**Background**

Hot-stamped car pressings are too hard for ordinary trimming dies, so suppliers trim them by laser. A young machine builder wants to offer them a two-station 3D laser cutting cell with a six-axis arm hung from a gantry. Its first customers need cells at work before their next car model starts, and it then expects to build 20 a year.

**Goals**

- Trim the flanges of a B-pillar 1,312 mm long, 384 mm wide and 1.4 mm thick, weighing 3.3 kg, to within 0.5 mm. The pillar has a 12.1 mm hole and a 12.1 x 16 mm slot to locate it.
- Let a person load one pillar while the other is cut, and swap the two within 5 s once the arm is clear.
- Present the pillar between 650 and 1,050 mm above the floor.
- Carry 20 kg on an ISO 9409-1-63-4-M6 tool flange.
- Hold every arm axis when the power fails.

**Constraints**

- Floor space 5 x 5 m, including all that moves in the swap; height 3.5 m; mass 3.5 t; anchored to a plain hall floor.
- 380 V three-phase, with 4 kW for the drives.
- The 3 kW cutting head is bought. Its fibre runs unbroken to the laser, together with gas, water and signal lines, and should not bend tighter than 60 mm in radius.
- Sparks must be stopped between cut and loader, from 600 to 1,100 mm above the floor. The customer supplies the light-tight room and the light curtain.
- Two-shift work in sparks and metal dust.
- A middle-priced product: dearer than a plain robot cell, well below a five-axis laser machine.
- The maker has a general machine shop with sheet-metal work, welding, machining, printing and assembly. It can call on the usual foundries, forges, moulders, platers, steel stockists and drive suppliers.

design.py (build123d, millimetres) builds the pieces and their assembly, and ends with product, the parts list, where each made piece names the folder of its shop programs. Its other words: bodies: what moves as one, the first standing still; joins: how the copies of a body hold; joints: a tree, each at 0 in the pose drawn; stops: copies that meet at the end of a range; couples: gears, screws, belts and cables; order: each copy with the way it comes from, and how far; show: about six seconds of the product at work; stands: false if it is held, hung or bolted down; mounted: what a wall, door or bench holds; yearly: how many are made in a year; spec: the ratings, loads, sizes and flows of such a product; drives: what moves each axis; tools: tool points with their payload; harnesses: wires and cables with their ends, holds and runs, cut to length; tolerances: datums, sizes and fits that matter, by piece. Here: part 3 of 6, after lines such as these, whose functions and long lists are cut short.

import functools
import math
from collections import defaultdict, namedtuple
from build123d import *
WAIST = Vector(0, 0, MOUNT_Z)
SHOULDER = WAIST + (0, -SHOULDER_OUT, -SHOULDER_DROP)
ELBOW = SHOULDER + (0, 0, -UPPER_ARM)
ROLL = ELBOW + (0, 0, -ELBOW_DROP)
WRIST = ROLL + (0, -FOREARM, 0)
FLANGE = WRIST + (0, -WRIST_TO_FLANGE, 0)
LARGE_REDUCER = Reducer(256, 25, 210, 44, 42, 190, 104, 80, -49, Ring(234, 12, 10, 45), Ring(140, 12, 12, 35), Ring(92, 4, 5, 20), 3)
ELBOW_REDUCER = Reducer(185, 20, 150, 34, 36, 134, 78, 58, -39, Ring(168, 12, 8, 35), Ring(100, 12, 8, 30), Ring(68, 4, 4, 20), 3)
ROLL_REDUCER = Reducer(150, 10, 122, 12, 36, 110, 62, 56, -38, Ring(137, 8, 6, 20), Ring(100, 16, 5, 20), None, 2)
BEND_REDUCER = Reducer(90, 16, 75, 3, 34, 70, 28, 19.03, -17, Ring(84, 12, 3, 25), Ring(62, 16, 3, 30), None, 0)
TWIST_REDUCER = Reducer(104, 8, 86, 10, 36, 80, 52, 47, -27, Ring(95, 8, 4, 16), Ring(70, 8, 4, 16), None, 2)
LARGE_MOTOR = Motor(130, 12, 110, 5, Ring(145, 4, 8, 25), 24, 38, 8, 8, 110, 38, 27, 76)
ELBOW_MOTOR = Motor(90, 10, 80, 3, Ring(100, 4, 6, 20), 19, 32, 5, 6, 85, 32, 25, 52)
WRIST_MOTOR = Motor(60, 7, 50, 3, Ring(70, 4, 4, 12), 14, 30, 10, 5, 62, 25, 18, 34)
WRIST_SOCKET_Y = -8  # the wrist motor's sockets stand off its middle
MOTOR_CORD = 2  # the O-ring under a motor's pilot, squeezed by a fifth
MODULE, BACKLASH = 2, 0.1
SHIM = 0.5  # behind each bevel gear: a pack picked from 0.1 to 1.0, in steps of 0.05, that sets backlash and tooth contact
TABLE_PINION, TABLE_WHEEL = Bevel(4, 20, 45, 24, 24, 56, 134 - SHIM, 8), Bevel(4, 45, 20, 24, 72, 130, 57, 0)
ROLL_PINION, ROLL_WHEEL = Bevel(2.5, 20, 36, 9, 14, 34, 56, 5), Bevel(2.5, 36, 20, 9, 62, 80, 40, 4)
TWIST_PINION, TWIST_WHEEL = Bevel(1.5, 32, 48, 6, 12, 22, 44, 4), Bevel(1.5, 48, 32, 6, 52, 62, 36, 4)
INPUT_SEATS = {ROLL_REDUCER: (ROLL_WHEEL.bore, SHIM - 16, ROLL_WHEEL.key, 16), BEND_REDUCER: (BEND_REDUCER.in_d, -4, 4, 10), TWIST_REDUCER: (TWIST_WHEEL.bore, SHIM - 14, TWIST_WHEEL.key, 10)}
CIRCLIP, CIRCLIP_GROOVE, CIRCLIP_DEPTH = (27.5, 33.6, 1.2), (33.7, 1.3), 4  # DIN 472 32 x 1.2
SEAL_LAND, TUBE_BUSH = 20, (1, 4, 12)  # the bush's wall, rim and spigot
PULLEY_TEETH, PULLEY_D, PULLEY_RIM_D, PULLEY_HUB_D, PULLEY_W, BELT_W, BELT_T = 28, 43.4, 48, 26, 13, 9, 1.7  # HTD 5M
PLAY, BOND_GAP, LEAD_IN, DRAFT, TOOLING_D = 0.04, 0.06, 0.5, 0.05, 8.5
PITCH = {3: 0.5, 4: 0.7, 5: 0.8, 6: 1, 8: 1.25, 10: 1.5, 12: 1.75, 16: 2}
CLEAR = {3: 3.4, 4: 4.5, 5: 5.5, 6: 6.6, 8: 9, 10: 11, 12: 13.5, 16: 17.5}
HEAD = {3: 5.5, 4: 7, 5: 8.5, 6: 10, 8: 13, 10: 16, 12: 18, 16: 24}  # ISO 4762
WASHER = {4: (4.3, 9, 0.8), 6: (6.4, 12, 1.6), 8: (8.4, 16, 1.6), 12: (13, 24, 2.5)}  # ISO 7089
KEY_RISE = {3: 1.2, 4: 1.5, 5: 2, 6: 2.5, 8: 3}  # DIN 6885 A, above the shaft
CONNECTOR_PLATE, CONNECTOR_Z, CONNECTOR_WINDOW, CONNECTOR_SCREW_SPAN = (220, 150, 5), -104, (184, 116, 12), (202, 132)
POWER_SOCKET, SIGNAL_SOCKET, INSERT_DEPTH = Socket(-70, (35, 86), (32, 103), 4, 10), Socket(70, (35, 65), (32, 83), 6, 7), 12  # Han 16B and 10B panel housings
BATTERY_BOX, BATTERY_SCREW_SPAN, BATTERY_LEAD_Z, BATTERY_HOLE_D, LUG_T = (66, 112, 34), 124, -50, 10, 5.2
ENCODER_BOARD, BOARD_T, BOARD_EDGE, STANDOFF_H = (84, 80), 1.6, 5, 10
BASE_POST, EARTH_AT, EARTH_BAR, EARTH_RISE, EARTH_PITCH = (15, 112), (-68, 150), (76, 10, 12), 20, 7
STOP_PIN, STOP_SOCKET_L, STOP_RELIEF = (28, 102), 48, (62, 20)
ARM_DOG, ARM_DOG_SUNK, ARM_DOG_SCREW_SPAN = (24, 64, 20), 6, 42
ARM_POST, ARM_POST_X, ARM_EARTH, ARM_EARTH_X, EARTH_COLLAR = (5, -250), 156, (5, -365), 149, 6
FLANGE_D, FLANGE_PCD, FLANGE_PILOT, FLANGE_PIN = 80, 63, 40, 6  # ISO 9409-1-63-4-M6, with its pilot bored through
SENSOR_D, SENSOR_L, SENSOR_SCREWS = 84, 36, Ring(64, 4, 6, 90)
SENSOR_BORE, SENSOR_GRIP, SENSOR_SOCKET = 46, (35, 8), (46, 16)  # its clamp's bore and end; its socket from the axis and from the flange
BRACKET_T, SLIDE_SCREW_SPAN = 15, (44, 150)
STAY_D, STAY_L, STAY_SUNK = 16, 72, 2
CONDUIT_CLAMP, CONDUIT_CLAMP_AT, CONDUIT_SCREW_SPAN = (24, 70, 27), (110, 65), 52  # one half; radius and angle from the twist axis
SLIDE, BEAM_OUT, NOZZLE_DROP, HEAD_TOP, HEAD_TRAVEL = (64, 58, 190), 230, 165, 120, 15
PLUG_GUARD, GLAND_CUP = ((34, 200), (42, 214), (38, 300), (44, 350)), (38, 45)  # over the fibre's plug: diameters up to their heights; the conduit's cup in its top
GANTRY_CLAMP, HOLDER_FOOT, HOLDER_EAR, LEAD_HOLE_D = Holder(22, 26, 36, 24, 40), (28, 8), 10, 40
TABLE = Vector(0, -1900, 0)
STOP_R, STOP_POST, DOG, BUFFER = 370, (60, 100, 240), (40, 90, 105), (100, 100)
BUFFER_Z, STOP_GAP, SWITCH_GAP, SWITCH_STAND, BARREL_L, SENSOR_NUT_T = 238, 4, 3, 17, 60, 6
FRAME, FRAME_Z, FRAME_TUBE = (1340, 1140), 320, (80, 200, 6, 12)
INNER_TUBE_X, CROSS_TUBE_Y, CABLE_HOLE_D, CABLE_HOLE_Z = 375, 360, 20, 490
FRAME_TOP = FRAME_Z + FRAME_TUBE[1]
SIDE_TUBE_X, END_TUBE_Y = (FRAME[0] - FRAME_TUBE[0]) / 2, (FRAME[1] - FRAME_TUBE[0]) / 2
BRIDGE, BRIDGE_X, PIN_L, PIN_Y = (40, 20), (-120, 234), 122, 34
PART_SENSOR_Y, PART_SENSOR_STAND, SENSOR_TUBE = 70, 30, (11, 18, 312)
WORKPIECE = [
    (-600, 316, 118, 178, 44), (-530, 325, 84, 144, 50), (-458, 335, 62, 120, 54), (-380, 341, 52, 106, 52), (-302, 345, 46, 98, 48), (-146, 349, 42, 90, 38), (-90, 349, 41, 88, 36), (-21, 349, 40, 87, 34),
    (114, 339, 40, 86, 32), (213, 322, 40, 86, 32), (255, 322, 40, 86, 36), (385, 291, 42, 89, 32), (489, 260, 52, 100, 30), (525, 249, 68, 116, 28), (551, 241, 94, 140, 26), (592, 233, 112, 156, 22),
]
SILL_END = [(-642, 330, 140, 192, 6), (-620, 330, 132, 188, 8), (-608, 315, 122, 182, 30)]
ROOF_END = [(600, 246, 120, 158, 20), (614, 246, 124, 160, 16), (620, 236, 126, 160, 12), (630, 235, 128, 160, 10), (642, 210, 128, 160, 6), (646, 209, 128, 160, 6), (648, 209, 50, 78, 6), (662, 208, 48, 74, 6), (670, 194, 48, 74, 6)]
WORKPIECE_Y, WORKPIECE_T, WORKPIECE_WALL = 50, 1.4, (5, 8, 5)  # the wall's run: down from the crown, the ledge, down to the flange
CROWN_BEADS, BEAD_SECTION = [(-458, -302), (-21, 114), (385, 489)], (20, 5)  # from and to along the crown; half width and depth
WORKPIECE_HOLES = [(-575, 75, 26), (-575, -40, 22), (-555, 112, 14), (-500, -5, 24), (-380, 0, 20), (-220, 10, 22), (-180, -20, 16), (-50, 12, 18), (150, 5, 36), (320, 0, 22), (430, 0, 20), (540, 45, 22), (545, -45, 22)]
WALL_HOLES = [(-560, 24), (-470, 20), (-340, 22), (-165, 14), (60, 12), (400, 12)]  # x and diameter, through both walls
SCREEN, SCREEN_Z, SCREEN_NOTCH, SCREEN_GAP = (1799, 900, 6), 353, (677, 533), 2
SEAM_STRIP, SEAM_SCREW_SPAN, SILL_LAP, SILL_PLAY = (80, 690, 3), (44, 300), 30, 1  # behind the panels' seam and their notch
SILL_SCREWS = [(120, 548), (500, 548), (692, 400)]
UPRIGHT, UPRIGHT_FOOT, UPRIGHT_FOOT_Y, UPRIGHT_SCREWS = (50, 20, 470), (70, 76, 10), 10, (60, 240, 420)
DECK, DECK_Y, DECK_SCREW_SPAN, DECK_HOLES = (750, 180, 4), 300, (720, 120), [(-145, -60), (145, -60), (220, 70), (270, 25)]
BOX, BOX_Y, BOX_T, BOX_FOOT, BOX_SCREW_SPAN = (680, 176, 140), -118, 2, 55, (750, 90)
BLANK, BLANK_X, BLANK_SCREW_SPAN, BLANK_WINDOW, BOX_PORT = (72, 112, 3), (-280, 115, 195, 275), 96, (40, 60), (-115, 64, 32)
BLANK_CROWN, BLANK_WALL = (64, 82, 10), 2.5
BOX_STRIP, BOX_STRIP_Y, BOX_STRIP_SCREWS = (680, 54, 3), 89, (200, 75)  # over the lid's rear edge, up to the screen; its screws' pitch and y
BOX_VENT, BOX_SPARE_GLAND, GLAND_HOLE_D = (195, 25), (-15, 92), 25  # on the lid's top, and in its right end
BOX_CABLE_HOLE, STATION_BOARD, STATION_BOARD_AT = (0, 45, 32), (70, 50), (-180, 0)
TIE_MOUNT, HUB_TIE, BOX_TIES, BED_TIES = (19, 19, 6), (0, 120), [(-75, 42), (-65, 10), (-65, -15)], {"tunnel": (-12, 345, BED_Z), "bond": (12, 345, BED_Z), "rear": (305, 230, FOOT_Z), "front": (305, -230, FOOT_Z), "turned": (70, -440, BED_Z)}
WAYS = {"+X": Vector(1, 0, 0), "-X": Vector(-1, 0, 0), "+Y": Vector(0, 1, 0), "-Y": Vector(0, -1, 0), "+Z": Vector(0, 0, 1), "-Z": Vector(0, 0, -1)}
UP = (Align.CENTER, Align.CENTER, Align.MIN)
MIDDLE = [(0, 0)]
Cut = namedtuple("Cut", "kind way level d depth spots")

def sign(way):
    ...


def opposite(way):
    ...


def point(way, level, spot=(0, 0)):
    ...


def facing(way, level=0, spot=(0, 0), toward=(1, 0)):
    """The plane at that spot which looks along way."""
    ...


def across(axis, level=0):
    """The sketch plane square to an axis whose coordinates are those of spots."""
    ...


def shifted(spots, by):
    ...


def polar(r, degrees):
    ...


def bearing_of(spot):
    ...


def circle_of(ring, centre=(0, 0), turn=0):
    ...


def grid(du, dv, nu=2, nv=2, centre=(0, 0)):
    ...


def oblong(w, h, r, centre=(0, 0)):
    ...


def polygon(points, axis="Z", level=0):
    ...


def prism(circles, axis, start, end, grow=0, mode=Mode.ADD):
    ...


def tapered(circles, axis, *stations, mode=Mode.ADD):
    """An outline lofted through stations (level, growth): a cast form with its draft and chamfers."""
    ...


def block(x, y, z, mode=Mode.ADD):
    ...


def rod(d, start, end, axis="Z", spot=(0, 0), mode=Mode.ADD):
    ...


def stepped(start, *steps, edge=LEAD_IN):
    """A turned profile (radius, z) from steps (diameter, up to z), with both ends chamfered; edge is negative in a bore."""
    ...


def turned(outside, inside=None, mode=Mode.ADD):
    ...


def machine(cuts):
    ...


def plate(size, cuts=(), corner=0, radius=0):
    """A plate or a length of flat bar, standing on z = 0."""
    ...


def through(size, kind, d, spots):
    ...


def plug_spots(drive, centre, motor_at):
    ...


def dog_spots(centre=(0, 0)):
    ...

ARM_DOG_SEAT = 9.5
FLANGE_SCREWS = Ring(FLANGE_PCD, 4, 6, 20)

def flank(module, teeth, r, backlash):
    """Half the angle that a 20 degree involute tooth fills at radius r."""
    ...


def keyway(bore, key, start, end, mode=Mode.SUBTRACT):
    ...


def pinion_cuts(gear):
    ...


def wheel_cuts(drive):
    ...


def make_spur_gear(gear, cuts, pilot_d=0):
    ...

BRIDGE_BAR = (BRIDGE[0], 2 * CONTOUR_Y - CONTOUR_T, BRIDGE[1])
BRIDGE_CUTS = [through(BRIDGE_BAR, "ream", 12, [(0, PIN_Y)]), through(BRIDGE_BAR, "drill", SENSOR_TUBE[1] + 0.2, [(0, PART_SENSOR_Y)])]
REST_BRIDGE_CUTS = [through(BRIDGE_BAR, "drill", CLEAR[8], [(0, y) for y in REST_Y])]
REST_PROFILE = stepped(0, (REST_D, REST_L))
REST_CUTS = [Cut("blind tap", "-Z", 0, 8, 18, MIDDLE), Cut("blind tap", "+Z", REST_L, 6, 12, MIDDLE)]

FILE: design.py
SENSOR_THREAD = Cut("fine tap", "+Z", SENSOR_TUBE[2], 12, BARREL_L - PART_SENSOR_STAND + 4, MIDDLE)  # M12 x 1


def make_fixture_bridge():
    return plate(BRIDGE_BAR, BRIDGE_CUTS)


def make_rest_bridge():
    return plate(BRIDGE_BAR, REST_BRIDGE_CUTS)


def make_rest_post():
    with BuildPart() as post:
        turned(REST_PROFILE)
        machine(REST_CUTS)
    return post.part


def make_sensor_tube():
    """Holds the part sensor close under the crown, and keeps beam and slag off its lead."""
    with BuildPart() as tube:
        add(make_ring(*SENSOR_TUBE))
        machine([SENSOR_THREAD])
    return tube.part


PIN_SHANK_D, PIN_TIP_D = 12.03, 12
PIN_PROFILE = [(5.5, -18), (PIN_SHANK_D / 2, -17), (PIN_SHANK_D / 2, 0), (11, 0), (11, PIN_L), (PIN_TIP_D / 2, PIN_L), (PIN_TIP_D / 2, PIN_L + 4), (2, PIN_L + 12)]


def make_locating_pin():
    with BuildPart() as pin:
        turned(PIN_PROFILE)
    return pin.part


SEAM_Z = SCREEN_NOTCH[1] + SILL_LAP + SEAM_STRIP[1] / 2
SEAM_SPOTS, SILL_SPOTS = grid(*SEAM_SCREW_SPAN, 2, 3), [(side * x, z) for side in (-1, 1) for x, z in SILL_SCREWS]
LAP_SPOTS = shifted(SEAM_SPOTS, (0, SEAM_Z)) + SILL_SPOTS


def screen_cuts(side):
    return [through(SCREEN, "tap", 6, [spot for spot in LAP_SPOTS if side * spot[0] > 0])]


def make_screen_seam_strip():
    """Joins the two panels and shuts their seam against light and sparks."""
    return plate(SEAM_STRIP, [through(SEAM_STRIP, "hole", 8, SEAM_SPOTS)], radius=2)


def make_screen_sill():
    """Stands on the frame, over the uprights' feet, and shuts the gap round the panels' notch."""
    outer, top, inner = SCREEN_NOTCH[0] + SILL_LAP, SCREEN_NOTCH[1] + SILL_LAP, FRAME[0] / 2 + SILL_PLAY
    half = [(inner, FRAME_TOP), (inner, SCREEN_Z), (outer, SCREEN_Z), (outer, top)]
    with BuildPart() as sill:
        with BuildSketch() as sketch:
            Polygon(*half, *[(-x, z) for x, z in half[::-1]], align=None)
            fillet(sketch.vertices().group_by(Axis.Y)[1], FRAME_TUBE[3])
            with Locations(*[(side * x, FRAME_TOP) for side in (-1, 1) for x in (INNER_TUBE_X, SIDE_TUBE_X)]):
                Rectangle(UPRIGHT_FOOT[0] + 2 * SILL_PLAY, 2 * (UPRIGHT_FOOT[2] + SILL_PLAY), mode=Mode.SUBTRACT)
        extrude(amount=SEAM_STRIP[2])
        machine([through(SEAM_STRIP, "hole", 8, SILL_SPOTS)])
    return sill.part


def screen_panel(side):
    """Sketched in the table's x and z."""
    (w, h, t), (notch_x, notch_z), near = SCREEN, SCREEN_NOTCH, SCREEN_GAP / 2
    edge = [(near, notch_z), (notch_x, notch_z), (notch_x, SCREEN_Z), (near + w, SCREEN_Z), (near + w, SCREEN_Z + h), (near, SCREEN_Z + h)]
    fixing = [(x, FRAME_TOP + UPRIGHT_FOOT[2] + z) for x in (INNER_TUBE_X, SIDE_TUBE_X) for z in UPRIGHT_SCREWS]
    with BuildPart() as panel:
        extrude(polygon([(side * x, z) for x, z in edge]), t, dir=(0, 0, 1))
        fillet(panel.edges().filter_by(Axis.Z).group_by(Axis.X)[-(side > 0)], 10)
        machine([through(SCREEN, "hole", 10, [(side * x, z) for x, z in fixing]), *screen_cuts(side)])
    return panel.part


def make_left_screen_panel():
    return screen_panel(-1)


def make_right_screen_panel():
    return screen_panel(1)


UPRIGHT_CUTS = [Cut("blind tap", "+Y", UPRIGHT[1] / 2, 8, 12, [(0, z) for z in UPRIGHT_SCREWS])]


def make_screen_upright():
    return plate(UPRIGHT, UPRIGHT_CUTS)


def make_upright_foot():
    return plate(UPRIGHT_FOOT, radius=3)


def make_deck_plate():
    return plate(DECK, [through(DECK, "hole", 8, grid(*DECK_SCREW_SPAN)), through(DECK, "hole", 14, DECK_HOLES)], radius=3)


def board_spots(size, centre=(0, 0)):
    return grid(size[0] - 2 * BOARD_EDGE, size[1] - 2 * BOARD_EDGE, centre=centre)


def folded(points, axis, width):
    """Sheet of the box's thickness along a middle line, with an inner bend radius of one thickness."""
    with BuildPart() as sheet:
        with BuildSketch(across(axis)):
            with BuildLine():
                FilletPolyline(*points, radius=1.5 * BOX_T)
            trace(line_width=BOX_T)
        extrude(amount=width / 2, both=True)
    return sheet.part


TRAY_L, TRAY_H, TRAY_TAB, BLANK_Z = BOX[0] - 4 * BOX_T - 1, BOX[2] - BOX_T - 0.5, 140, 70
TRAY_CUTS = [
    Cut("drill", "-Y", -BOX[1] / 2, 5.4, BOX_T, [s for x in BLANK_X for s in grid(0, BLANK_SCREW_SPAN, 1, 2, (x, BLANK_Z))]),  # M4 clinch nuts
    Cut("drill", "-Z", 0, 4.2, BOX_T, board_spots(STATION_BOARD, STATION_BOARD_AT)),
]


def make_box_tray():
    y, z = (BOX[1] - BOX_T) / 2, BOX_T / 2
    with BuildPart() as tray:
        add(folded([(-y, TRAY_H), (-y, z), (y, z), (y, TRAY_H)], "X", TRAY_L))
        Box(BOX[0] + 2 * BOX_FOOT, TRAY_TAB, BOX_T, align=UP)
        with BuildSketch(across("Y", -BOX[1] / 2)):
            with Locations(*[(x, BLANK_Z) for x in BLANK_X]):
                RectangleRounded(*BLANK_WINDOW, 3)
            with Locations((BOX_PORT[0], BLANK_Z)):
                SlotOverall(*BOX_PORT[1:])
        extrude(amount=-BOX_T, mode=Mode.SUBTRACT)
        machine([Cut("hole", "+Z", BOX_T, 8, BOX_T, grid(*BOX_SCREW_SPAN)), Cut("hole", "+Z", BOX_T, BOX_CABLE_HOLE[2], BOX_T, [BOX_CABLE_HOLE[:2]]), *TRAY_CUTS])
    return tray.part


BOX_STRIP_SPOTS = grid(BOX_STRIP_SCREWS[0], 0, 4, 1, (0, BOX_STRIP_SCREWS[1]))
BOX_LID_CUTS = [Cut("drill", "+Z", BOX[2], 5.4, BOX_T, BOX_STRIP_SPOTS)]  # M4 clinch nuts

def make_box_lid():
    x, end, low, high = (BOX[0] - BOX_T) / 2, BOX[0] / 2 + BOX_FOOT, 1.5 * BOX_T, BOX[2] - BOX_T / 2
    with BuildPart() as lid:
        add(folded([(-end, low), (-x, low), (-x, high), (x, high), (x, low), (end, low)], "Y", BOX[1]))
        machine([Cut("hole", "+Z", 2 * BOX_T, 8, BOX_T, grid(*BOX_SCREW_SPAN)), *BOX_LID_CUTS])
        machine([Cut("hole", "+Z", BOX[2], GLAND_HOLE_D, BOX_T, [BOX_VENT]), Cut("hole", "+X", BOX[0] / 2, GLAND_HOLE_D, BOX_T, [BOX_SPARE_GLAND])])
    return lid.part


def make_box_strip():
    """Keeps slag out of the gap between box and screen."""
    return plate(BOX_STRIP, [through(BOX_STRIP, "hole", 5.5, shifted(BOX_STRIP_SPOTS, (0, -BOX_STRIP_Y)))], radius=3)


def make_port_cover():
    """Over a window for the plug of a fixture's clamps."""
    width, height, rise = BLANK_CROWN
    with BuildPart() as cover:
        add(plate(BLANK, [through(BLANK, "hole", CLEAR[4] + 0.5, grid(0, BLANK_SCREW_SPAN, 1, 2))], radius=8))
        tapered(oblong(width, height, 12), "Z", (BLANK[2], 0), (rise - 2, -0.5), (rise, -2.5))
        tapered(oblong(width, height, 12), "Z", (0, -BLANK_WALL), (rise - BLANK_WALL, -1 - BLANK_WALL), mode=Mode.SUBTRACT)
    return cover.part


# ================================================================ Electrics
SOCKET_SPOTS = [s for socket in (POWER_SOCKET, SIGNAL_SOCKET) for s in grid(*socket.screw_span, centre=(socket.x, 0))]
CONNECTOR_PLATE_CUTS = [through(CONNECTOR_PLATE, "tap", 4, SOCKET_SPOTS + grid(0, BATTERY_SCREW_SPAN, 1, 2)), through(CONNECTOR_PLATE, "drill", 4.2, board_spots(ENCODER_BOARD))]


def make_connector_plate():
    windows = [*[through(CONNECTOR_PLATE, "pocket", (*socket.window, 3), [(socket.x, 0)]) for socket in (POWER_SOCKET, SIGNAL_SOCKET)], through(CONNECTOR_PLATE, "hole", BATTERY_HOLE_D, [(0, -BATTERY_LEAD_Z)])]
    return plate(CONNECTOR_PLATE, [*windows, through(CONNECTOR_PLATE, "hole", CLEAR[5], grid(*CONNECTOR_SCREW_SPAN)), *CONNECTOR_PLATE_CUTS], radius=6)


def bare_board(size):
    return plate((*size, BOARD_T), [Cut("hole", "+Z", BOARD_T, 3.2, BOARD_T, board_spots(size))])


def make_encoder_board():
    return bare_board(ENCODER_BOARD)


def make_station_board():
    return bare_board(STATION_BOARD)


# ================================================================ Bought parts
def make_i_beam(section, cope, hole_d, holes):
    """Along z, with its web along y."""
    inner = section.height / 2 - section.flange
    with BuildPart() as beam:
        with BuildSketch() as sketch:
            Rectangle(section.web, section.height)
            with GridLocations(0, section.height - section.flange, 1, 2):
                Rectangle(section.width, section.flange)
            fillet([v for v in sketch.vertices() if abs(v.X) < section.web and abs(v.Y) < inner + 1], section.root)
        extrude(amount=section.length)
        if cope:
            with Locations(*[Pos(0, -section.height / 2, z) * Rot(45, 0, 0) for z in (0, section.length)]):
                Box(section.width, cope * math.sqrt(2), cope * math.sqrt(2), mode=Mode.SUBTRACT)
        if holes:
            machine([Cut("hole", "+X", section.web / 2, hole_d, section.web, holes)])
    return beam.part


def hex_socket(m, top, depth):
    extrude(polygon([polar(0.48 * m, 60 * k) for k in range(6)], "Z", top), depth, dir=(0, 0, -1), mode=Mode.SUBTRACT)


def make_cap_screw(m, length):
    with BuildPart() as screw:
        turned(stepped(-length, (m, 0), (HEAD[m], m), edge=0.1 * m))
        hex_socket(m, m, 0.55 * m)
    return screw.part


def make_set_screw(m, length):
    with BuildPart() as screw:
        turned(stepped(-length, (m, 0), edge=0.4))
        hex_socket(0.6 * m, 0, 0.4 * length)
    return screw.part


def make_tapping_screw():
    with BuildPart() as screw:
        turned([(0.4, -16), (2.1, -12.6), (2.1, 0), (4, 0), (4, 2), (2.6, 3.5)])
    return screw.part


def make_round(outside, inside=None):
    with BuildPart() as piece:
        turned(outside, inside)
    return piece.part


def make_ring(bore, d, width):
    return make_round(stepped(0, (d, width), edge=0), stepped(0, (bore, width), edge=0))


def make_shim(bore, d, key):
    with BuildPart() as pack:
        add(make_ring(bore + 0.1, d, SHIM))
        keyway(bore, key, 0, SHIM)
    return pack.part


def make_o_ring(bore, cord):
    with BuildPart() as ring:
        Torus((bore + cord) / 2, cord / 2)
    return ring.part


def make_lip_seal(shaft, bore, width):
    a, b = shaft / 2, bore / 2 + 0.1
    with BuildPart() as seal:
        revolve(polygon([(b, 0), (b, width), (a + 0.6, width), (a - 0.2, 1.5), (a + 1, 0.5), (a + 1.5, width - 1.5), (b - 1, width - 1.5), (b - 1, 0)], "Y"), Axis.Z)
    return seal.part


def make_diamond_pin(d, length):
    """Its shank is p6, and its upper half bears on two lands, at +y and -y."""
    with BuildPart() as pin:
        turned(stepped(0, (d + 0.02, length / 2 - 1), (d, length), edge=d / 10))
        for side in (-1, 1):
            relief = [(side * d * u, d * v) for u, v in ((0.1, -0.5), (0.39, 0), (0.1, 0.5), (1, 0.5), (1, -0.5))]
            extrude(polygon(relief, "Z", length / 2), length, dir=(0, 0, 1), mode=Mode.SUBTRACT)
    return pin.part


def key_on(shaft_d, width, length, z=0, fit=-0.02):
    top = shaft_d / 2 + KEY_RISE[width]
    prism(oblong(width + fit, length - 0.2, width / 2 - 0.02, (0, z)), "X", top - width, top)


def make_key(shaft_d, width, length):
    with BuildPart() as key:
        key_on(shaft_d, width, length, fit=0.02)
    return key.part


def make_bearing_ring(ring, bore, d, width):
    gap = 0.05 * (ring == "outer")
    land = bore + 0.32 * (d - bore) + 2 * gap
    track = stepped(0, (land, width / 4 + gap), (land - (d - bore) / 6, 3 * width / 4 - gap), (land, width), edge=0)
    return make_round(stepped(0, (d, width), edge=0), track) if gap else make_round(track, stepped(0, (bore, width), edge=0))


def make_circlip():
    bore, d, t = CIRCLIP
    with BuildPart() as clip:
        add(make_ring(*CIRCLIP))
        block((0, d), (-bore / 5, bore / 5), (0, t), Mode.SUBTRACT)
    return clip.part


def make_tie_post(length):
    with BuildPart() as post:
        with BuildSketch():
            RegularPolygon(5, 6, major_radius=False, rotation=30)
        extrude(amount=length)
        rod(6, 0, -8)
    return post.part


def make_earth_bar():
    with BuildPart() as bar:
        turned(stepped(-10, (6, 0), (12, 1), (10, EARTH_RISE + 1)))
        with Locations((0, 0, EARTH_RISE)):
            Box(*EARTH_BAR, align=UP)
    return bar.part


def make_tie_mount():
    with BuildPart() as mount:
        Box(*TIE_MOUNT[:2], 2, align=UP)
        Box(10, 8, TIE_MOUNT[2], align=UP)
        block((-2.5, 2.5), (-5, 5), (2, 4), Mode.SUBTRACT)
    return mount.part


def race(reducer, grow):
    middle, collar = (reducer.front - 7 - reducer.back) / 2, min(5, (reducer.body_d - reducer.out_d) / 2)
    return (reducer.out_d - PLAY + 2 * grow, middle - 6 - grow), (reducer.out_d + collar + 2 * grow, middle + 6 + grow)


def eccentric(reducer, grow):
    return (reducer.in_d + 2 * grow, 4 - reducer.back - grow), (reducer.in_d + 12 + 2 * grow, reducer.front - 14 + grow)


def o_ring_at(reducer):
    return reducer.body_d - 1.6 * reducer.cord, -6


def make_reducer_case(reducer):
    body, end = reducer.body_d - PLAY, reducer.front - 7
    with BuildPart() as case:
        turned(stepped(-reducer.back, (body, 0), (reducer.flange_d, reducer.flange_t), (body, end)), stepped(-reducer.back, *race(reducer, 0.03), (reducer.out_d + 0.02, end), edge=0))
        machine([Cut("hole", "+Z", reducer.flange_t, CLEAR[reducer.case.m], reducer.flange_t, circle_of(reducer.case))])
        if reducer.cord:
            root, z = o_ring_at(reducer)
            turned(*[stepped(z - 0.7 * reducer.cord, (d, z + 0.7 * reducer.cord), edge=0) for d in (body + 1, root)], mode=Mode.SUBTRACT)
    return case.part


def make_reducer_output(reducer):
    with BuildPart() as output:
        turned(stepped(-reducer.back, *race(reducer, 0), (reducer.out_d - PLAY, reducer.front)), stepped(-reducer.back, *eccentric(reducer, 0.03), (reducer.in_d + 0.06, reducer.front), edge=0))
        m = reducer.out.m
        machine([Cut("hole", "+Z", reducer.front, m, 2 * m + 4, circle_of(reducer.out))])
    return output.part


def make_reducer_input(reducer):
    end, seat = reducer.front - 3, [(reducer.in_d - 0.02, -reducer.back)]
    if reducer in INPUT_SEATS:
        d, shoulder, key, key_l = INPUT_SEATS[reducer]
        seat = [(d - 0.02, shoulder), *[(d + 6, -reducer.back - 0.5)] * (d == reducer.in_d)]
    with BuildPart() as shaft:
        turned(stepped(reducer.in_end, *seat, *eccentric(reducer, 0), (reducer.in_d, end)), reducer.bore and stepped(reducer.in_end, (reducer.bore, end), edge=0))
        if reducer.hub:
            machine([Cut("hole", "-Z", reducer.in_end, reducer.hub.m, 13, circle_of(reducer.hub))])
        else:
            key_on(d, key, key_l, shoulder - 1 - key_l / 2)
    return shaft.part


def motor_body(motor, start, end, less=0):
    extrude(polygon([polar((motor.side / 2 - 1 - less) / math.cos(math.pi / 8), 22.5 + 45 * k) for k in range(8)], "Z", start), start - end, dir=(0, 0, -1))


def motor_socket(motor, which):
    """Mouth of the power (0) or encoder (1) socket, which looks along +x."""
    small = motor is WRIST_MOTOR
    return Vector(motor.side / 2 + (3 if small else 8), WRIST_SOCKET_Y * small, -motor.stator - (motor.brake / 2, motor.brake + motor.encoder / 2)[which])


def socket_boss(motor, which):
    mouth = motor_socket(motor, which)
    side = ((20, 13) if motor is WRIST_MOTOR else (24, 18))[which]
    prism(oblong(side, side, 3, (mouth.Y, mouth.Z)), "X", motor.side / 2 - 10, mouth.X)


def make_motor_stator(motor):
    with BuildPart() as stator:
        prism(oblong(motor.side, motor.side, motor.side / 6), "Z", 0, -motor.flange_t)
        motor_body(motor, 0, -motor.stator)
        turned(stepped(-1, (motor.pilot_d - PLAY, motor.pilot_h)))
        turned(stepped(-motor.stator, (motor.shaft_d + 4.06, 9.95 - motor.stator), (motor.rotor_d + 1, -11.95), (motor.shaft_d + 4.06, motor.pilot_h), edge=0), mode=Mode.SUBTRACT)
        machine([Cut("hole", "+Z", 0, CLEAR[motor.screws.m], motor.flange_t, circle_of(motor.screws))])
    return stator.part


def make_motor_rotor(motor):
    journal = motor.shaft_d + 4
    with BuildPart() as rotor:
        turned(stepped(-motor.stator - motor.brake - 6, (journal, 10 - motor.stator), (motor.rotor_d, -12), (journal, motor.collar), (motor.shaft_d - 0.02, motor.shaft_l)))
        prism(oblong(motor.key - 0.02, motor.shaft_l - motor.collar - 4, motor.key / 2 - 0.1, (0, (motor.shaft_l + motor.collar) / 2)), "X", 0, motor.shaft_d / 2 + KEY_RISE[motor.key])
    return rotor.part


def make_motor_brake(motor):
    with BuildPart() as brake:
        motor_body(motor, -motor.stator, -motor.stator - motor.brake)
        socket_boss(motor, 0)
        Hole(motor.shaft_d / 2 + 2.5, 300)
    return brake.part


def make_motor_encoder(motor):
    top = -motor.stator - motor.brake
    with BuildPart() as encoder:
        if motor is ELBOW_MOTOR:  # a round cap, over which the head's lead may glide
            rod(motor.side - 14, top, top - motor.encoder)
            fillet(encoder.edges().sort_by(Axis.Z)[0], motor.encoder / 2)
        else:
            motor_body(motor, top, top - motor.encoder, 2)
            chamfer(encoder.edges().group_by(Axis.Z)[0], motor.side / 25)
        socket_boss(motor, 1)
        rod(motor.shaft_d + 6, top, top - 8, mode=Mode.SUBTRACT)
    return encoder.part


def bevel_screw(gear):
    """Thread, length and place of a bevel gear's set screw."""
    return {TABLE_PINION: (6, 16, gear.back - 12), ROLL_PINION: (5, 10, gear.back - 5), ROLL_WHEEL: (5, 10, gear.back - 5), TWIST_PINION: (4, 5, gear.back - 3.2), TWIST_WHEEL: (4, 5, gear.back - 4.5)}[gear]


def make_bevel_gear(gear):
    module, cone = gear.module, math.atan2(gear.teeth, gear.mate)
    heel, outward = Vector(module * gear.teeth / 2, 0, module * gear.mate / 2), Vector(math.cos(cone), 0, -math.sin(cone))
    toe, virtual = 1 - gear.width / heel.length, gear.teeth / math.cos(cone)
    pitch = module * virtual / 2
    side = [polar(pitch + k * module, flank(module, virtual, pitch + k * module, 0.04 * module)) for k in (-1.6, -0.6, 0, 0.5, 0.95)]
    form = [heel + outward * (u - pitch) + (0, v, 0) for u, v in side + [(u, -v) for u, v in side[::-1]]]
    with BuildPart() as tooth:
        loft([Face(Wire.make_polygon([p * f for p in form])) for f in (toe + 0.01, 0.99)], ruled=True)
    root, under = heel - outward * 1.25 * module, heel - outward * 1.8 * module
    with BuildPart() as wheel:
        turned([(root.X * toe, root.Z * toe), (root.X, root.Z), (under.X, under.Z), (gear.hub_d / 2, under.Z), (gear.hub_d / 2, gear.back)], stepped(root.Z * toe, (gear.bore, gear.back), edge=0))
        with PolarLocations(0, gear.teeth):
            add(tooth.part)
        if gear.key:
            keyway(gear.bore, gear.key, 0, gear.back)
        if gear is TABLE_WHEEL:
            rod(LARGE_REDUCER.in_d, gear.back - 2 - SHIM, gear.back, mode=Mode.SUBTRACT)
            rod(LARGE_REDUCER.in_d + 6, 0, gear.back - 12, mode=Mode.SUBTRACT)
            machine([Cut("hole", "+Z", gear.back, CLEAR[5], 12, circle_of(LARGE_REDUCER.hub))])
        else:
            m, _, z = bevel_screw(gear)
            rod(m, 0, gear.hub_d / 2, "Y", (0, z), Mode.SUBTRACT)
    return wheel.part


def make_pulley(bore, hub_l, key):
    end = hub_l + PULLEY_W
    with BuildPart() as pulley:
        turned(stepped(0, *[(PULLEY_HUB_D, hub_l)] * bool(hub_l), (PULLEY_RIM_D, hub_l + 1), (PULLEY_D, end - 1), (PULLEY_RIM_D, end), edge=0), stepped(0, (bore, end), edge=0))
        with BuildSketch(Plane.XY.offset(hub_l + 1)):
            with PolarLocations(PULLEY_D / 2 - 0.5, PULLEY_TEETH):
                Circle(1.6)
        extrude(amount=PULLEY_W - 2, mode=Mode.SUBTRACT)
        rod(4, 0, PULLEY_D / 2, "Y", (0, PULLEY_W / 2), Mode.SUBTRACT)
        if key:
            keyway(bore, key, 0, end)
    return pulley.part


def make_belt(centres):
    loop = [(0, 0, PULLEY_D / 2), (centres, 0, PULLEY_D / 2)]
    with BuildPart() as belt:
        prism(loop, "X", 0, BELT_W, BELT_T)
        prism(loop, "X", 0, BELT_W, mode=Mode.SUBTRACT)
    return belt.part


SENSOR_STAYS = circle_of(SENSOR_SCREWS, turn=45)[1:]


def make_collision_sensor():
    """Hollow, with a clamp for the lead's insert at its back."""
    outside = stepped(-5, (FLANGE_PILOT - PLAY, 0), (SENSOR_D, 24), (SENSOR_D - 4, 27), (SENSOR_D, SENSOR_L))
    with BuildPart() as sensor:
        turned(outside, stepped(-5, SENSOR_GRIP, (SENSOR_BORE, SENSOR_L), edge=-LEAD_IN))
        rod(12, 0, -SENSOR_SOCKET[0], "X", (0, SENSOR_SOCKET[1]))
        rod(SENSOR_BORE, SENSOR_GRIP[1], SENSOR_L, mode=Mode.SUBTRACT)
        machine([Cut("hole", "+Z", SENSOR_L, 11, SENSOR_L - 10, circle_of(FLANGE_SCREWS)), Cut("hole", "+Z", 10, CLEAR[6], 10, circle_of(FLANGE_SCREWS))])
        machine([Cut("hole", "+Z", SENSOR_L, STAY_D, STAY_SUNK, SENSOR_STAYS), Cut("hole", "+Z", SENSOR_L - STAY_SUNK, 6, 14, SENSOR_STAYS), Cut("hole", "-Z", 0, FLANGE_PIN + 0.06, 7, [(0, FLANGE_PCD / 2)])])
    return sensor.part


BRACKET_BACK = SENSOR_L + STAY_L - 2 * STAY_SUNK
SLIDE_BACK = -BRACKET_BACK - BRACKET_T
SLIDE_FRONT = SLIDE_BACK - SLIDE[1]
SLIDE_MOTOR_D, SLIDE_MOTOR_L, SLIDE_MOTOR_Y, CARRIAGE_L = 52, 95, SLIDE_BACK - 27, 110
SLIDE_SOCKET = (-SLIDE[0] / 2 - 3, SLIDE_BACK - 16, 70)
HEAD_SOCKETS = {"slide": (-41, 18 - BEAM_OUT, -38), "collision": (-41, -14 - BEAM_OUT, -6)}


def carriage(grow, travel, mode):
    half = CARRIAGE_L / 2 + travel
    block((-22 - grow, 22 + grow), (SLIDE_FRONT + 8 - grow, SLIDE_FRONT + 30 + grow), (-half, half), mode)
    block((-14 - grow, 14 + grow), (SLIDE_FRONT - 2, SLIDE_FRONT + 9), (-half, half), mode)


def make_head_slide():
    middle = (0, (SLIDE_BACK + SLIDE_FRONT) / 2)
    with BuildPart() as slide:
        prism(oblong(*SLIDE[:2], 4, middle), "Z", -SLIDE[2] / 2, SLIDE[2] / 2)
        rod(SLIDE_MOTOR_D, 0, SLIDE[2] / 2 + SLIDE_MOTOR_L, spot=(0, SLIDE_MOTOR_Y))
        rod(22, 0, SLIDE_SOCKET[0], "X", SLIDE_SOCKET[1:])
        carriage(0.03, HEAD_TRAVEL, Mode.SUBTRACT)
        machine([Cut("hole", "+Y", SLIDE_BACK, 6, 13, grid(*SLIDE_SCREW_SPAN))])
    return slide.part


def make_cutting_head():
    tip = -NOZZLE_DROP
    optics = make_round([(2, tip), (5, tip + 10), (9, tip + 12), (14, tip + 32), (14, tip + 55), (22, tip + 57), (22, tip + 66), (32, tip + 78), (32, 30), (24, 36), (24, 90), (20, 94), (20, HEAD_TOP)])
    guard = make_round(stepped(HEAD_TOP, *PLUG_GUARD))
    with BuildPart() as head:
        with Locations((0, -BEAM_OUT)):
            add([optics, guard])
        machine([Cut("hole", "+Z", PLUG_GUARD[-1][1], *GLAND_CUP, [(0, -BEAM_OUT)])])
        prism(oblong(76, 76, 8, (0, -BEAM_OUT)), "Z", -60, 10)
        block((-26, 26), (-BEAM_OUT - 43, -BEAM_OUT), (-54, -42))  # cover glass drawer
        block((-25, 25), (-BEAM_OUT, SLIDE_FRONT - 1), (-45, 0))
        block((-30, 30), (SLIDE_FRONT - 13, SLIDE_FRONT - 1), (-CARRIAGE_L / 2, CARRIAGE_L / 2))
        carriage(0, 0, Mode.ADD)
        for y in (-16, 16):
            rod(14, 0, 50, "X", (y - BEAM_OUT, -12))  # lens centring knobs
        for d, (x, *spot) in zip((22, 12), HEAD_SOCKETS.values()):
            rod(d, 0, x, "X", spot)
    return head.part


def make_clamp_half():
    """About the conduit's middle."""
    length, width, height = CONDUIT_CLAMP
    with BuildPart() as half:
        prism(oblong(length, width, 8), "Z", 0, height)
        rod(SENSOR_GRIP[0], -length, length, "X", mode=Mode.SUBTRACT)
        machine([Cut("hole", "+Z", height, CLEAR[6], height, grid(0, CONDUIT_SCREW_SPAN, 1, 2))])
    return half.part


def ring_of(holder):
    return Pos(holder.out, 0, holder.length / 2)


def ear_spots(holder):
    return grid(holder.d + HOLDER_EAR, 0, 2, 1)


def make_holder_half(holder, side):
    """About the ring's middle: the half with the foot (-1), or its cap (1)."""
    (width, t), half, flare = HOLDER_FOOT, holder.length / 2, (holder.mouth - holder.bore) / 2
    with BuildPart() as foot:
        prism([(0, 0, width / 2), (holder.out - holder.bore / 2, 0, width / 2)], "Z", 0, t)
        machine([Cut("hole", "+Z", t, CLEAR[8], t, MIDDLE)])
    with BuildPart() as clamp:
        Cylinder(holder.d / 2, holder.length)
        Box(2 * HOLDER_EAR, holder.d + 2 * HOLDER_EAR, HOLDER_EAR + 2)
        with Locations(ring_of(holder).inverse()):
            add(foot.part)
        turned([(holder.bore / 2 + flare * k**2, half * k) for k in (-1, -0.7, -0.3, 0.3, 0.7, 1)], mode=Mode.SUBTRACT)
        split(bisect_by=Plane.YZ, keep=Keep.TOP if side > 0 else Keep.BOTTOM)
        machine([Cut("hole", "+X", HOLDER_EAR, CLEAR[4] if side > 0 else 4, 2 * HOLDER_EAR, ear_spots(holder))])
    return clamp.part


def insert_collar(socket, mode):
    prism(oblong(*socket.window, 3), "Z", 10, 14, 1.5, mode)


def make_panel_socket(socket):
    with BuildPart() as housing:
        prism(oblong(43, socket.screw_span[1] + 10, 4), "Z", 0, 4)
        prism(oblong(43, socket.screw_span[1] - 10, 6), "Z", 0, 28)
        prism(oblong(*socket.window, 3), "Z", 0, 28, -0.5, Mode.SUBTRACT)
        insert_collar(socket, Mode.SUBTRACT)
        machine([Cut("hole", "+Z", 4, CLEAR[4], 4, grid(*socket.screw_span))])
    return housing.part


def make_socket_insert(socket):
    with BuildPart() as insert:
        prism(oblong(*socket.window, 3), "Z", -INSERT_DEPTH, 16, -0.5)
        insert_collar(socket, Mode.ADD)
    return insert.part


def make_lugged_box(size, spots, m):
    with BuildPart() as box:
        prism(oblong(*size[:2], 6), "Z", 0, size[2])
        chamfer(box.edges().group_by(Axis.Z)[-1], 2)
        prism([(*spot, 6) for spot in spots], "Z", 0, LUG_T)
        machine([Cut("hole", "+Z", LUG_T, CLEAR[m], LUG_T, spots)])
    return box.part


def make_barrel_sensor():
    """M12 barrel with its sensing face on z = 0."""
    return make_round(stepped(0, (12, BARREL_L)))


def make_sensor_nut():
    with BuildPart() as nut:
        with BuildSketch():
            RegularPolygon(9, 6, major_radius=False)
            Circle(6, mode=Mode.SUBTRACT)
        extrude(amount=SENSOR_NUT_T)
    return nut.part


def make_grommet(hole, t):
    return make_round(stepped(-2, (hole + 3, 0), (hole, t), (hole + 6, t + 2)), stepped(-2, (hole - 6, t + 2), edge=-1))


def make_tube_bush(tube):
    """z = 0 lies on the end of a cable tube."""
    wall, rim, spigot = TUBE_BUSH
    with BuildPart() as bush:
        turned(stepped(-spigot, (tube.bore + 0.1, 0), (tube.d, rim)), stepped(-spigot, (tube.bore - 2 * wall, rim), edge=0))
        fillet(bush.edges().filter_by(GeomType.CIRCLE).group_by(Axis.Z)[-1].sort_by(SortBy.RADIUS)[0], rim / 2)
    return bush.part


def make_lead_bush():
    length = CONNECTOR_PLATE[2] - 0.2
    return make_round(stepped(-2, (BATTERY_HOLE_D + 3, 0), (BATTERY_HOLE_D + 0.4, length)), stepped(-2, (6, length), edge=0))


def section_at(x):
    """The workpiece's crown height, half widths and depth at x."""
    x = min(max(x, WORKPIECE[0][0]), WORKPIECE[-1][0])
    a, b = next(pair for pair in zip(WORKPIECE, WORKPIECE[1:]) if pair[1][0] >= x)
    return [u + (v - u) * (x - a[0]) / (b[0] - a[0]) for u, v in zip(a[1:], b[1:])]


def lean_at(x, span=2):
    """The angle by which the crown's normal leans toward +x, taken over a span."""
    return bearing_of((span, section_at(x - span / 2)[0] - section_at(x + span / 2)[0]))


def hat_section(x, z, crown, flange, depth):
    t, low, (upper, ledge, lower), (half, sunk) = WORKPIECE_T, z - depth, WORKPIECE_WALL, BEAD_SECTION
    bead = z - (sunk if any(start <= x <= end for start, end in CROWN_BEADS) else 0)
    top = [(half - sunk, bead), (half, z), (crown, z), (crown + upper, z - 0.3 * depth), (crown + upper + ledge, z - 0.3 * depth), (crown + upper + ledge + lower, low + t), (flange, low + t)]
    side = top + [(y - (crown <= y < flange), h - t) for y, h in top[::-1]]
    return Face(Wire.make_polygon([(x, y, h) for y, h in side + [(-y, h) for y, h in side[::-1]]]))


def make_workpiece():
    with BuildPart() as pillar:
        loft([hat_section(*row) for row in SILL_END + WORKPIECE + ROOF_END], ruled=True)
        for x, d in WALL_HOLES:
            z, _, _, depth = section_at(x)
            rod(d, -200, 200, "Y", (x, z - 0.64 * depth), Mode.SUBTRACT)
        rod(12.1, 0, 400, spot=(BRIDGE_X[0], PIN_Y - WORKPIECE_Y), mode=Mode.SUBTRACT)
        prism(oblong(16, 12.1, 6, (BRIDGE_X[1], PIN_Y - WORKPIECE_Y)), "Z", 0, 400, mode=Mode.SUBTRACT)
        for x, y, d in WORKPIECE_HOLES:
            rod(d, 0, 400, spot=(x, y), mode=Mode.SUBTRACT)
    return pillar.part


# ================================================================ Where each copy goes, in the order of assembly
PIECES, MAKERS, PLACES, JOINS, JOINTS, COUPLES = {}, {}, defaultdict(list), [], [], []
MOTORS, POSTS, STUDS, RINGS, CAPS, STOPS = {}, {}, {}, {}, [], []
BODIES = defaultdict(list, gantry=[])
STEEL, SHEET, IRON, CAST_ALLOY, ALLOY, TOUGH_STEEL, SHAFT_STEEL = "mild steel S235", "steel DC01", "cast iron", "aluminium A356", "aluminium 6061-T6", "structural steel S355", "alloy steel 42CrMo4"
YELLOW, WHITE, PALE, SILVER, LILAC, SLATE, DARK = "#f2e233 paint", "#f4f4f4 paint", "#d5d5d5 paint", "#bebfc2 paint", "#b098bf paint", "#72737f paint", "#2b2b2e paint"
PALE_LILAC, PINK, TEAL, PURPLE, MAGENTA, RED = "#d2c4dc paint", "#b97a8b paint", "#5f8088 paint", "#7d0f80 paint", "#bb55bf paint", "#d9534f paint"


def made(name, material, finish, **more):
    folder = name.lower().replace(" ", "_")
    PIECES[name], MAKERS[name] = {"folder": folder, "material": material, "finish": finish, **more}, globals()["make_" + folder]
    return name


def bought(name, sold_as, maker, *sizes, **more):
    PIECES[name], MAKERS[name] = {"bought": sold_as, **more}, functools.partial(maker, *sizes)
    return name


def place(name, body, *places):
    copies = [f"{name}-{len(PLACES[name]) + k + 1}" for k in range(len(places))]
    PLACES[name] += [Location(p) for p in places]
    BODIES[body] += copies
    return copies


def on(origin, way, level=0, spot=(0, 0), turn=0):
    """The place at a spot of a link, its z along way and its x at that angle among the spots."""
    return Pos(origin) * Location(facing(way, level, spot, polar(1, turn)))


def spot_of(where, *local):
    return (where * Pos(*local)).position


def way_of(where, *local):
    return spot_of(where, *local) - where.position


def put(copies, way=None, travel=60):
    if way is None:
        return {"put": copies}
    return {"put": copies, "from": WAYS[way] if isinstance(way, str) else way, "travel": travel}


def aside(name, steps, way, travel):
    return [{"group": name, "steps": steps}, put(["@" + name], way, travel)]


def singly(step):
    return [{**step, "put": [copy]} for copy in step["put"]]


def join(kind, these, those):
    JOINS.extend([a, b, kind] for a in these for b in those)


def cap_screw(m, length):
    return bought(f"Cap screw M{m}x{length}, thread lock", f"ISO4762 M{m}x{length}", make_cap_screw, m, length, finish="blackened steel")


def screws(body, m, length, origin, way, level, spots):
    return put(place(cap_screw(m, length), body, *[on(origin, way, level, spot) for spot in spots]), way, length + 2)


def washered(body, m, length, origin, way, level, spots):
    name = bought(f"Washer M{m}", f"ISO7089 M{m}", make_ring, *WASHER[m])
    return [put(place(name, body, *[on(origin, way, level, spot) for spot in spots]), way, 10), screws(body, m, length, origin, way, level + sign(way) * WASHER[m][2], spots)]


def set_screw(body, m, length, hub, r, z):
    """Along +y of a hub, with its tip on the shaft at radius r."""
    name = bought(f"Set screw M{m}x{length}, thread lock", f"ISO4026 M{m}x{length}", make_set_screw, m, length)
    return put(place(name, body, hub * Location(facing("+Y", r + length, (0, z)))), way_of(hub, 0, 1, 0), length + 12)


def grease_plugs(body, origin, way, level, spots, m=10):
    return put(place(bought(f"Grease plug M{m}, thread lock", f"ISO4026 M{m}x{m}", make_set_screw, m, m), body, *[on(origin, way, level, spot) for spot in spots]), way, 20)


def dowels(body, d, length, into, places, way):
    """Of a pair the second is a diamond pin, relieved along the line between them, which takes up an error of their pitch."""
    first, *others = places
    pins = place(bought(f"Dowel {d}x{length}", f"ISO2338 {d}x{length}", make_round, stepped(0, (d, length), edge=d / 10)), body, first)
    for where in others:
        name = bought(f"Diamond pin {d}x{length}", f"diamond dowel pin {d} p6 x {length}, hardened and ground", make_diamond_pin, d, length, material="steel", grams=round(0.0055 * d * d * length))
        pins += place(name, body, where * Rot(0, 0, bearing_of(tuple((where.inverse() * first).position))))
    for pin, piece in zip(pins, 2 * into):
        join("press", [pin], [piece])  # m6 in a reamed H7 hole, both drawn at size
    return put(pins, way, length)


def tapped(m, spots, way, level, depth):
    return [{"male": False, "d": m, "pitch": PITCH[m], "from": point(way, level, s), "to": point(way, level - sign(way) * depth, s)} for s in spots]


def stud(m, start, end, pitch=None):
    return [{"male": True, "d": m, "pitch": pitch or PITCH[m], "from": start, "to": end}]


def tie_post(key, body, length, where):
    name = bought(f"Tie post {length}", f"hexagon spacer M6 x {length}, male", make_tie_post, length, material="steel", finish="zinc steel", grams=round(0.68 * length), threads=stud(6, [0, 0, 0], [0, 0, -8]))
    POSTS[key] = place(name, body, where)[0]
    return put([POSTS[key]], way_of(where, 0, 0, 1), 12)


def earth_stud(key, body, where):
    """On bare metal; its wire leaves along x of where."""
    profile = stepped(-7, (6, 0), (11, EARTH_COLLAR), (6, EARTH_COLLAR + 1.2), (11, EARTH_COLLAR + 7), (6, EARTH_COLLAR + 9))
    name = bought("Earth stud", "collared earth stud M6 with lock washer and nut", make_round, profile, material="brass", finish="brass", grams=12, threads=stud(6, [0, 0, 0], [0, 0, -7]))
    STUDS[key] = place(name, body, where)[0], where
    return put([STUDS[key][0]], way_of(where, 0, 0, 1), 12)


def earth_bar(key, body, where):
    name = bought("Earth bar", "earth terminal bar, 10 ways, on an M6 earth stud with lock washer", make_earth_bar, material="brass", finish="brass", grams=85, threads=stud(6, [0, 0, 0], [0, 0, -10]))
    STUDS[key] = place(name, body, where)[0], where
    return put([STUDS[key][0]], "+Z", 15)


def tie_mounts(body, under, places):
    mounts = place(bought("Tie mount", "adhesive cable tie mount 19 x 19", make_tie_mount, material="PA6", finish="white plastic", grams=1), body, *places.values())
    POSTS.update(zip(places, mounts))
    join("glue", mounts, under)
    return put(mounts, "+Z", 20)


def stop_pins(turret, way, level, spots):
    """Hard stops just past the controller's range."""
    depth = STOP_RELIEF[1] + STOP_SOCKET_L
    pins = place(made("Stop pin", TOUGH_STEEL, "blackened steel"), "turret", *[on(WAIST, way, level - sign(way) * depth, spot) for spot in spots])
    join("glue", pins, turret)  # medium-strength retaining compound
    return put(pins, way, depth + 2)


def arm_dog(body, origin, way, level, spot):
    floor = level - sign(way) * ARM_DOG_SUNK
    dog = place(made("Arm stop dog", TOUGH_STEEL, "blackened steel"), body, on(origin, way, floor, spot))
    return [put(dog, way, 10), screws(body, 10, 25, origin, way, floor + sign(way) * ARM_DOG_SEAT, dog_spots(spot))]


def hole_plugs(body, casting, way, *places):
    """Keep cutting dust out of the holes that held a casting on the mill."""
    plugs = place(bought("Hole plug", "rubber plug for an 8.5 hole", make_round, stepped(-5, (TOOLING_D + 0.5, 0)), material="rubber EPDM", finish="black rubber", grams=0.4), body, *places)
    join("press", plugs, casting)
    return put(plugs, way, 12)


def buffers(body, *places):
    name = bought("Stop buffer", "cellular polyurethane crane buffer 100 x 100, 690 J, 50 kN, with M12 x 35 stud", make_round, stepped(-35, (12, 0), BUFFER, edge=1), material="rubber PU", finish="black rubber", grams=600, threads=stud(12, [0, 0, 0], [0, 0, -35]))
    return place(name, body, *places)


def conduit_holder(name, sold_as, holder, grams, body, origin, way, level, spot, turn):
    """Screws the lower half on; the cap waits until the lead is laid."""
    ring = RINGS[name] = on(origin, way, level, spot, turn) * ring_of(holder)
    look = {"material": "aluminium", "finish": "#3c3a45 paint"}
    lower = place(bought(name, f"{sold_as}, lower half", make_holder_half, holder, -1, grams=grams + 20, threads=tapped(4, ear_spots(holder), "+X", 0, HOLDER_EAR), **look), body, ring)
    cap = place(bought(f"{name} cap", f"{sold_as}, cap", make_holder_half, holder, 1, grams=grams, **look), body, ring)
    closing = place(cap_screw(4, 20), body, *[ring * Location(facing("+X", HOLDER_EAR, ear)) for ear in ear_spots(holder)])
    CAPS.extend(put(copies, way_of(ring, 1, 0, 0), 30) for copies in (cap, closing))
    return [put(lower, way, 20), *washered(body, 8, 20, origin, way, level + sign(way) * HOLDER_FOOT[1], [spot])]


def spur_gear(name, gear, body, where, drive=None):
    """They run at up to 15 m/s, so their flanks are ground after hardening. A drive's wheel comes from its reducer's maker."""
    cuts = wheel_cuts(drive) if drive else pinion_cuts(gear)
    threads = [thread for cut in cuts if cut.kind == "tap" for thread in tapped(cut.d, cut.spots, cut.way, cut.level, cut.depth)]
    form = "centre gear of the hollow cycloidal unit" if drive else f"bore {gear.bore} H7 with keyway"
    sold_as = f"ground spur gear m{MODULE} z{gear.teeth}, ISO 1328 grade 5, case-hardened 58 HRC, {form}"
    grams = round(0.00617 * (gear.width * (MODULE * gear.teeth) ** 2 + gear.hub_l * gear.hub_d**2 - (gear.width + gear.hub_l) * gear.bore**2), -1)
    return place(bought(name, sold_as, make_spur_gear, gear, cuts, drive.reducer.in_d if drive else 0, material="case-hardening steel 16MnCr5", finish="steel", grams=grams, threads=threads), body, where)


def bevel_gear(name, gear, grams, body, where):
    m, _, z = bevel_screw(gear)
    threads = tapped(m, [(0, z)], "+Y", gear.hub_d / 2, (gear.hub_d - gear.bore) / 2)
    return place(bought(name, f"bevel gear m{gear.module} z{gear.teeth}, hardened", make_bevel_gear, gear, material="steel", grams=grams, threads=threads), body, where)


def shim(gear, d, body, where):
    """Behind a bevel gear's hub."""
    bore, key = gear.bore, gear.key
    sold_as = f"arbor shim pack {bore} x {d} with keyway, 0.1 to 1.0 thick"
    return place(bought(f"Gear shim {bore}", sold_as, make_shim, bore, d, key, material="steel", grams=round(0.006 * (d * d - bore * bore) * SHIM, 1)), body, where * Pos(0, 0, gear.back))


def bearing(number, bore, d, width, where, housing, shaft, bonded=False):
    """Sealed on both sides (2RS). Tight on its turning journal; the outer ring slides into its seat."""
    inner, outer = (place(bought(f"Bearing {number} {ring} ring", f"BEARING {number}", make_bearing_ring, ring, bore, d, width), body, where) for ring, body in (("inner", shaft[0]), ("outer", housing[0])))
    join("glue" if bonded else "press", inner, shaft[1])
    if bonded:
        join("glue", outer, housing[1])
    return inner + outer

def keys(size, body, shaft, where, places):
    _, width, length = size
    name = bought(f"Parallel key {width}", f"parallel key DIN 6885 A {width} x {width} x {length}", make_key, *size, material="steel", grams=round(0.0075 * width * width * length, 1))
    copies = place(name, body, *[where * Pos(0, 0, z) for z in places])
    join("press", copies, shaft)
    return copies


def spacer_ring(bore, d, start, end, body, where):
    name = bought(f"Spacer ring {bore}x{end - start}", f"spacer ring {bore} x {d} x {end - start}", make_ring, bore + 0.1, d, end - start, material="steel", grams=round(0.006 * (d * d - bore * bore) * (end - start), 1))
    return place(name, body, where * Pos(0, 0, start))


def hinge(name, carrier, body, at, axis, travel=None, **more):
    JOINTS.append({"name": name, "type": "hinge", "on": carrier, "moves": body, "at": at, "axis": WAYS[axis], **({"range": travel} if travel else {}), **more})


def couple(follows, drive, ratio, follower, driver, **more):
    COUPLES.append({"follows": follows, "drive": drive, **({"ratio": ratio} if ratio else {}), "between": [follower[0], driver[0]], **more})


# ---------------------------------------------------------------- Motors and reducers
# Gear rooms are filled with grease. Their joints without an O-ring, at the roll's gear case and in the wrist, have flange sealant
MOTOR_KINDS = {
    LARGE_MOTOR: ("Large", "AC servomotor 130 frame 400 V 2.7 kW 12 N m 4500 rpm, with 24 V brake 18 N m, absolute encoder and shaft seal", (6800, 2600, 1500, 300)),
    ELBOW_MOTOR: ("Elbow", "AC servomotor 90 frame 400 V 1 kW 4 N m 5000 rpm, with 24 V brake 6 N m, absolute encoder and shaft seal", (2700, 1000, 700, 200)),
    WRIST_MOTOR: ("Wrist", "AC servomotor 60 frame 400 V 400 W 1.27 N m 6000 rpm, with 24 V brake 1.6 N m, absolute encoder and shaft seal", (780, 300, 300, 70)),
}
REDUCER_KINDS = {
    LARGE_REDUCER: ("Large", "hollow cycloidal reducer size 45, 59:1, 1400 N m, sealed, with angular contact main bearings", (9000, 10500, 2800)),
    ELBOW_REDUCER: ("Elbow", "hollow cycloidal reducer size 25, 59:1, 450 N m, sealed, with angular contact main bearings", (4200, 4800, 1200)),
    ROLL_REDUCER: ("Roll", "large-bore hollow strain wave reducer size 32, 50:1, sealed, with crossed roller bearing", (1200, 1900, 450)),
    BEND_REDUCER: ("Bend", "hollow strain wave reducer size 20, 80:1, high torque, sealed, with crossed roller bearing", (420, 520, 200)),
    TWIST_REDUCER: ("Twist", "large-bore hollow strain wave reducer size 25, 30:1, high torque, 35 N m, 75 N m peak, sealed, with crossed roller bearing", (480, 720, 230)),
}


def motor(joint, size, body, where, rotor_place):
    """Stator, rotor, brake and encoder of one motor."""
    word, sold_as, grams = MOTOR_KINDS[size]
    parts = zip(("stator", "rotor", "brake", "encoder"), (make_motor_stator, make_motor_rotor, make_motor_brake, make_motor_encoder), grams)
    copies = []
    for part, maker, mass in parts:
        name = bought(f"{word} motor {part}", sold_as, maker, size, material="steel", finish="steel" if part == "rotor" else "black paint", grams=mass)
        copies += place(name, *((joint + " rotor", rotor_place) if part == "rotor" else (body, where)))
    MOTORS[joint] = size, where, copies
    return copies


def reducer(joint, size, where, case_body, out_body, input_turn=0, out_turn=0):
    word, sold_as, grams = REDUCER_KINDS[size]
    out_threads = tapped(size.out.m, circle_of(size.out), "+Z", size.front, 2 * size.out.m + 4)
    in_threads = tapped(size.hub.m, circle_of(size.hub), "-Z", size.in_end, 13) if size.hub else []
    finish = YELLOW if size in (LARGE_REDUCER, ROLL_REDUCER) else "blackened steel"
    return (
        place(bought(f"{word} reducer case", sold_as, make_reducer_case, size, material="steel", finish=finish, grams=grams[0]), case_body, where),
        place(bought(f"{word} reducer output", sold_as, make_reducer_output, size, material="steel", finish="blackened steel", grams=grams[1], threads=out_threads), out_body, where * Rot(0, 0, out_turn)),
        place(bought(f"{word} reducer input", sold_as, make_reducer_input, size, material="steel", finish="steel", grams=grams[2], threads=in_threads), joint + " input", where * Rot(0, 0, input_turn)),
    )


def seals(joint, size, tube, where, case_body, shaft):
    """The O-ring on a reducer's spigot, and the lip seal between its input and the cable tube."""
    root, z = o_ring_at(size)
    width = 8 if size is LARGE_REDUCER else 5
    ring = place(bought(f"O-ring {root:.0f}", f"ORING {root:g}x{size.cord}", make_o_ring, root, size.cord), case_body, where * Pos(0, 0, z))
    name = bought(f"Lip seal {tube.d}", f"radial shaft seal {tube.d} x {size.bore} x {width} NBR", make_lip_seal, tube.d, size.bore, width, material="rubber NBR", finish="black rubber", grams=tube.d // 4)
    seal = place(name, joint + " input", where * Pos(0, 0, size.front - 4 - width))
    join("press", seal, shaft)
    return [put(ring, way_of(where, 0, 0, -1), 60), put(seal, way_of(where, 0, 0, 1), 20)]


def motor_seal(joint, body):
    size, where, _ = MOTORS[joint]
    bore = size.pilot_d - 2 * MOTOR_CORD
    ring = place(bought(f"O-ring {bore}", f"ORING {bore}x{MOTOR_CORD}", make_o_ring, bore, MOTOR_CORD), body, where * Pos(0, 0, size.pilot_h + 0.4 * MOTOR_CORD))
    return put(ring, way_of(where, 0, 0, -1), 20)


def tube_bush(size, tube, body, where):
    """Keeps the leads off the steel in a cable tube's mouth."""
    name = bought(f"Tube bush {size.bore}", f"nylon cable bush with a rounded mouth, for a {size.bore} bore", make_tube_bush, size, material="PA6", finish="white plastic", grams=size.bore // 8)
    bush = place(name, body, where)
    join("press", bush, tube)
    return put(bush, way_of(where, 0, 0, 1), 20)


def cycloidal_drive(joint, drive, housing, case_body, out_body, origin, way, level, centre, motor_at, sockets, sense):
    """Tube, reducer with its gear, and motor with its pinion; sense is the way the output turns against the case."""
    size, s, back, word = drive.reducer, sign(way), opposite(way), REDUCER_KINDS[drive.reducer][0]
    face, (spot,), angle = level - s * (drive.room + drive.wall), shifted([motor_at], centre), bearing_of(motor_at)
    axis = on(origin, way, level, centre)
    tube = place(made(f"{word} cable tube", SHAFT_STEEL, "blackened steel"), case_body, on(origin, way, level - s * drive.room, centre))
    join("glue", tube, housing)  # retaining compound, which also seals the seat
    case, output, shaft = reducer(joint, size, axis, case_body, out_body)
    wheel = spur_gear(f"{word} gear", drive.wheel, joint + " input", on(origin, back, level + s * (size.in_end + 2), centre), drive)
    rotor = on(origin, way, face, spot, angle * (1 + drive.wheel.teeth / drive.pinion.teeth) + 180 + 180 / drive.pinion.teeth)
    unit = motor(joint, drive.motor, case_body, on(origin, way, face, spot, angle + sockets), rotor)
    hub = rotor * Pos(0, 0, drive.motor.collar)
    pinion = spur_gear(f"{word} pinion", drive.pinion, joint + " rotor", hub)
    hinge(joint + " input", case_body, joint + " input", axis.position, way)
    hinge(joint + " rotor", case_body, joint + " rotor", rotor.position, way)
    couple(joint + " input", joint, -59 * sense, shaft, output, unit=True)
    couple(joint + " rotor", joint + " input", -drive.wheel.teeth / drive.pinion.teeth, pinion, wheel)
    geared = [
        put(case + output + shaft),
        *seals(joint, size, drive.tube, axis, case_body, shaft),
        put(wheel, back),
        screws(joint + " input", size.hub.m, size.hub.length, origin, back, level + s * (size.in_end - 10), circle_of(size.hub, centre)),
    ]
    keyed = [put(unit), put(pinion, way), set_screw(joint + " rotor", 5, 8, hub, drive.motor.shaft_d / 2 - 0.01, drive.pinion.hub_l / 2)]
    return [
        put(tube, way, 100),
        *aside(joint + " reducer", geared, way, 130),
        tube_bush(drive.tube, tube, case_body, on(origin, way, level + s * (drive.tube.length - drive.room), centre)),
        screws(case_body, size.case.m, size.case.length, origin, way, level + s * size.flange_t, circle_of(size.case, centre)),
        grease_plugs(case_body, origin, back, face, plug_spots(drive, centre, motor_at)),
        motor_seal(joint, case_body),
        *aside(joint + " motor", keyed, back, 60),
        screws(case_body, drive.motor.screws.m, drive.motor.screws.length, origin, back, face - s * drive.motor.flange_t, circle_of(drive.motor.screws, spot, angle)),
    ]


# The controller's ranges. Its zones, which keep the arm off the gantry and the fixtures, and the head off the forearm, aren't listed
hinge("waist", "gantry", "turret", WAIST, "+Z", [-170, 170])
hinge("shoulder", "turret", "upper arm", SHOULDER, "-X", [-100, 160])
hinge("elbow", "upper arm", "elbow", ELBOW, "+X", [-70, 200])
hinge("roll", "elbow", "forearm", ROLL, "-Y", [-200, 200])
hinge("bend", "forearm", "wrist", WRIST, "+X", [-140, 140])
hinge("twist", "wrist", "tool", FLANGE, "-Y", [-270, 270])
hinge("index", "gantry", "table", TABLE, "+Z", [0, 180])


# ---------------------------------------------------------------- Gantry
def i_beam(name, section, body, where, finish, cope=0, hole_d=0, holes=()):
    """Comes from the stockholder cut square and straight within 1 in 1,000, and is painted with its weldment. All welds are MAG fillets."""
    area = 2 * section.width * section.flange + (section.height - 2 * section.flange) * section.web + (4 - math.pi) * section.root**2
    sold_as = f"hot-rolled I-beam GB/T 706 {section.name}, cut to {section.length:g}" + " and coped" * bool(cope) + " and drilled" * bool(holes)
    return place(bought(name, sold_as, make_i_beam, section, cope, hole_d, holes, material=STEEL, finish=finish, grams=round(0.00785 * area * section.length, -2)), body, where)
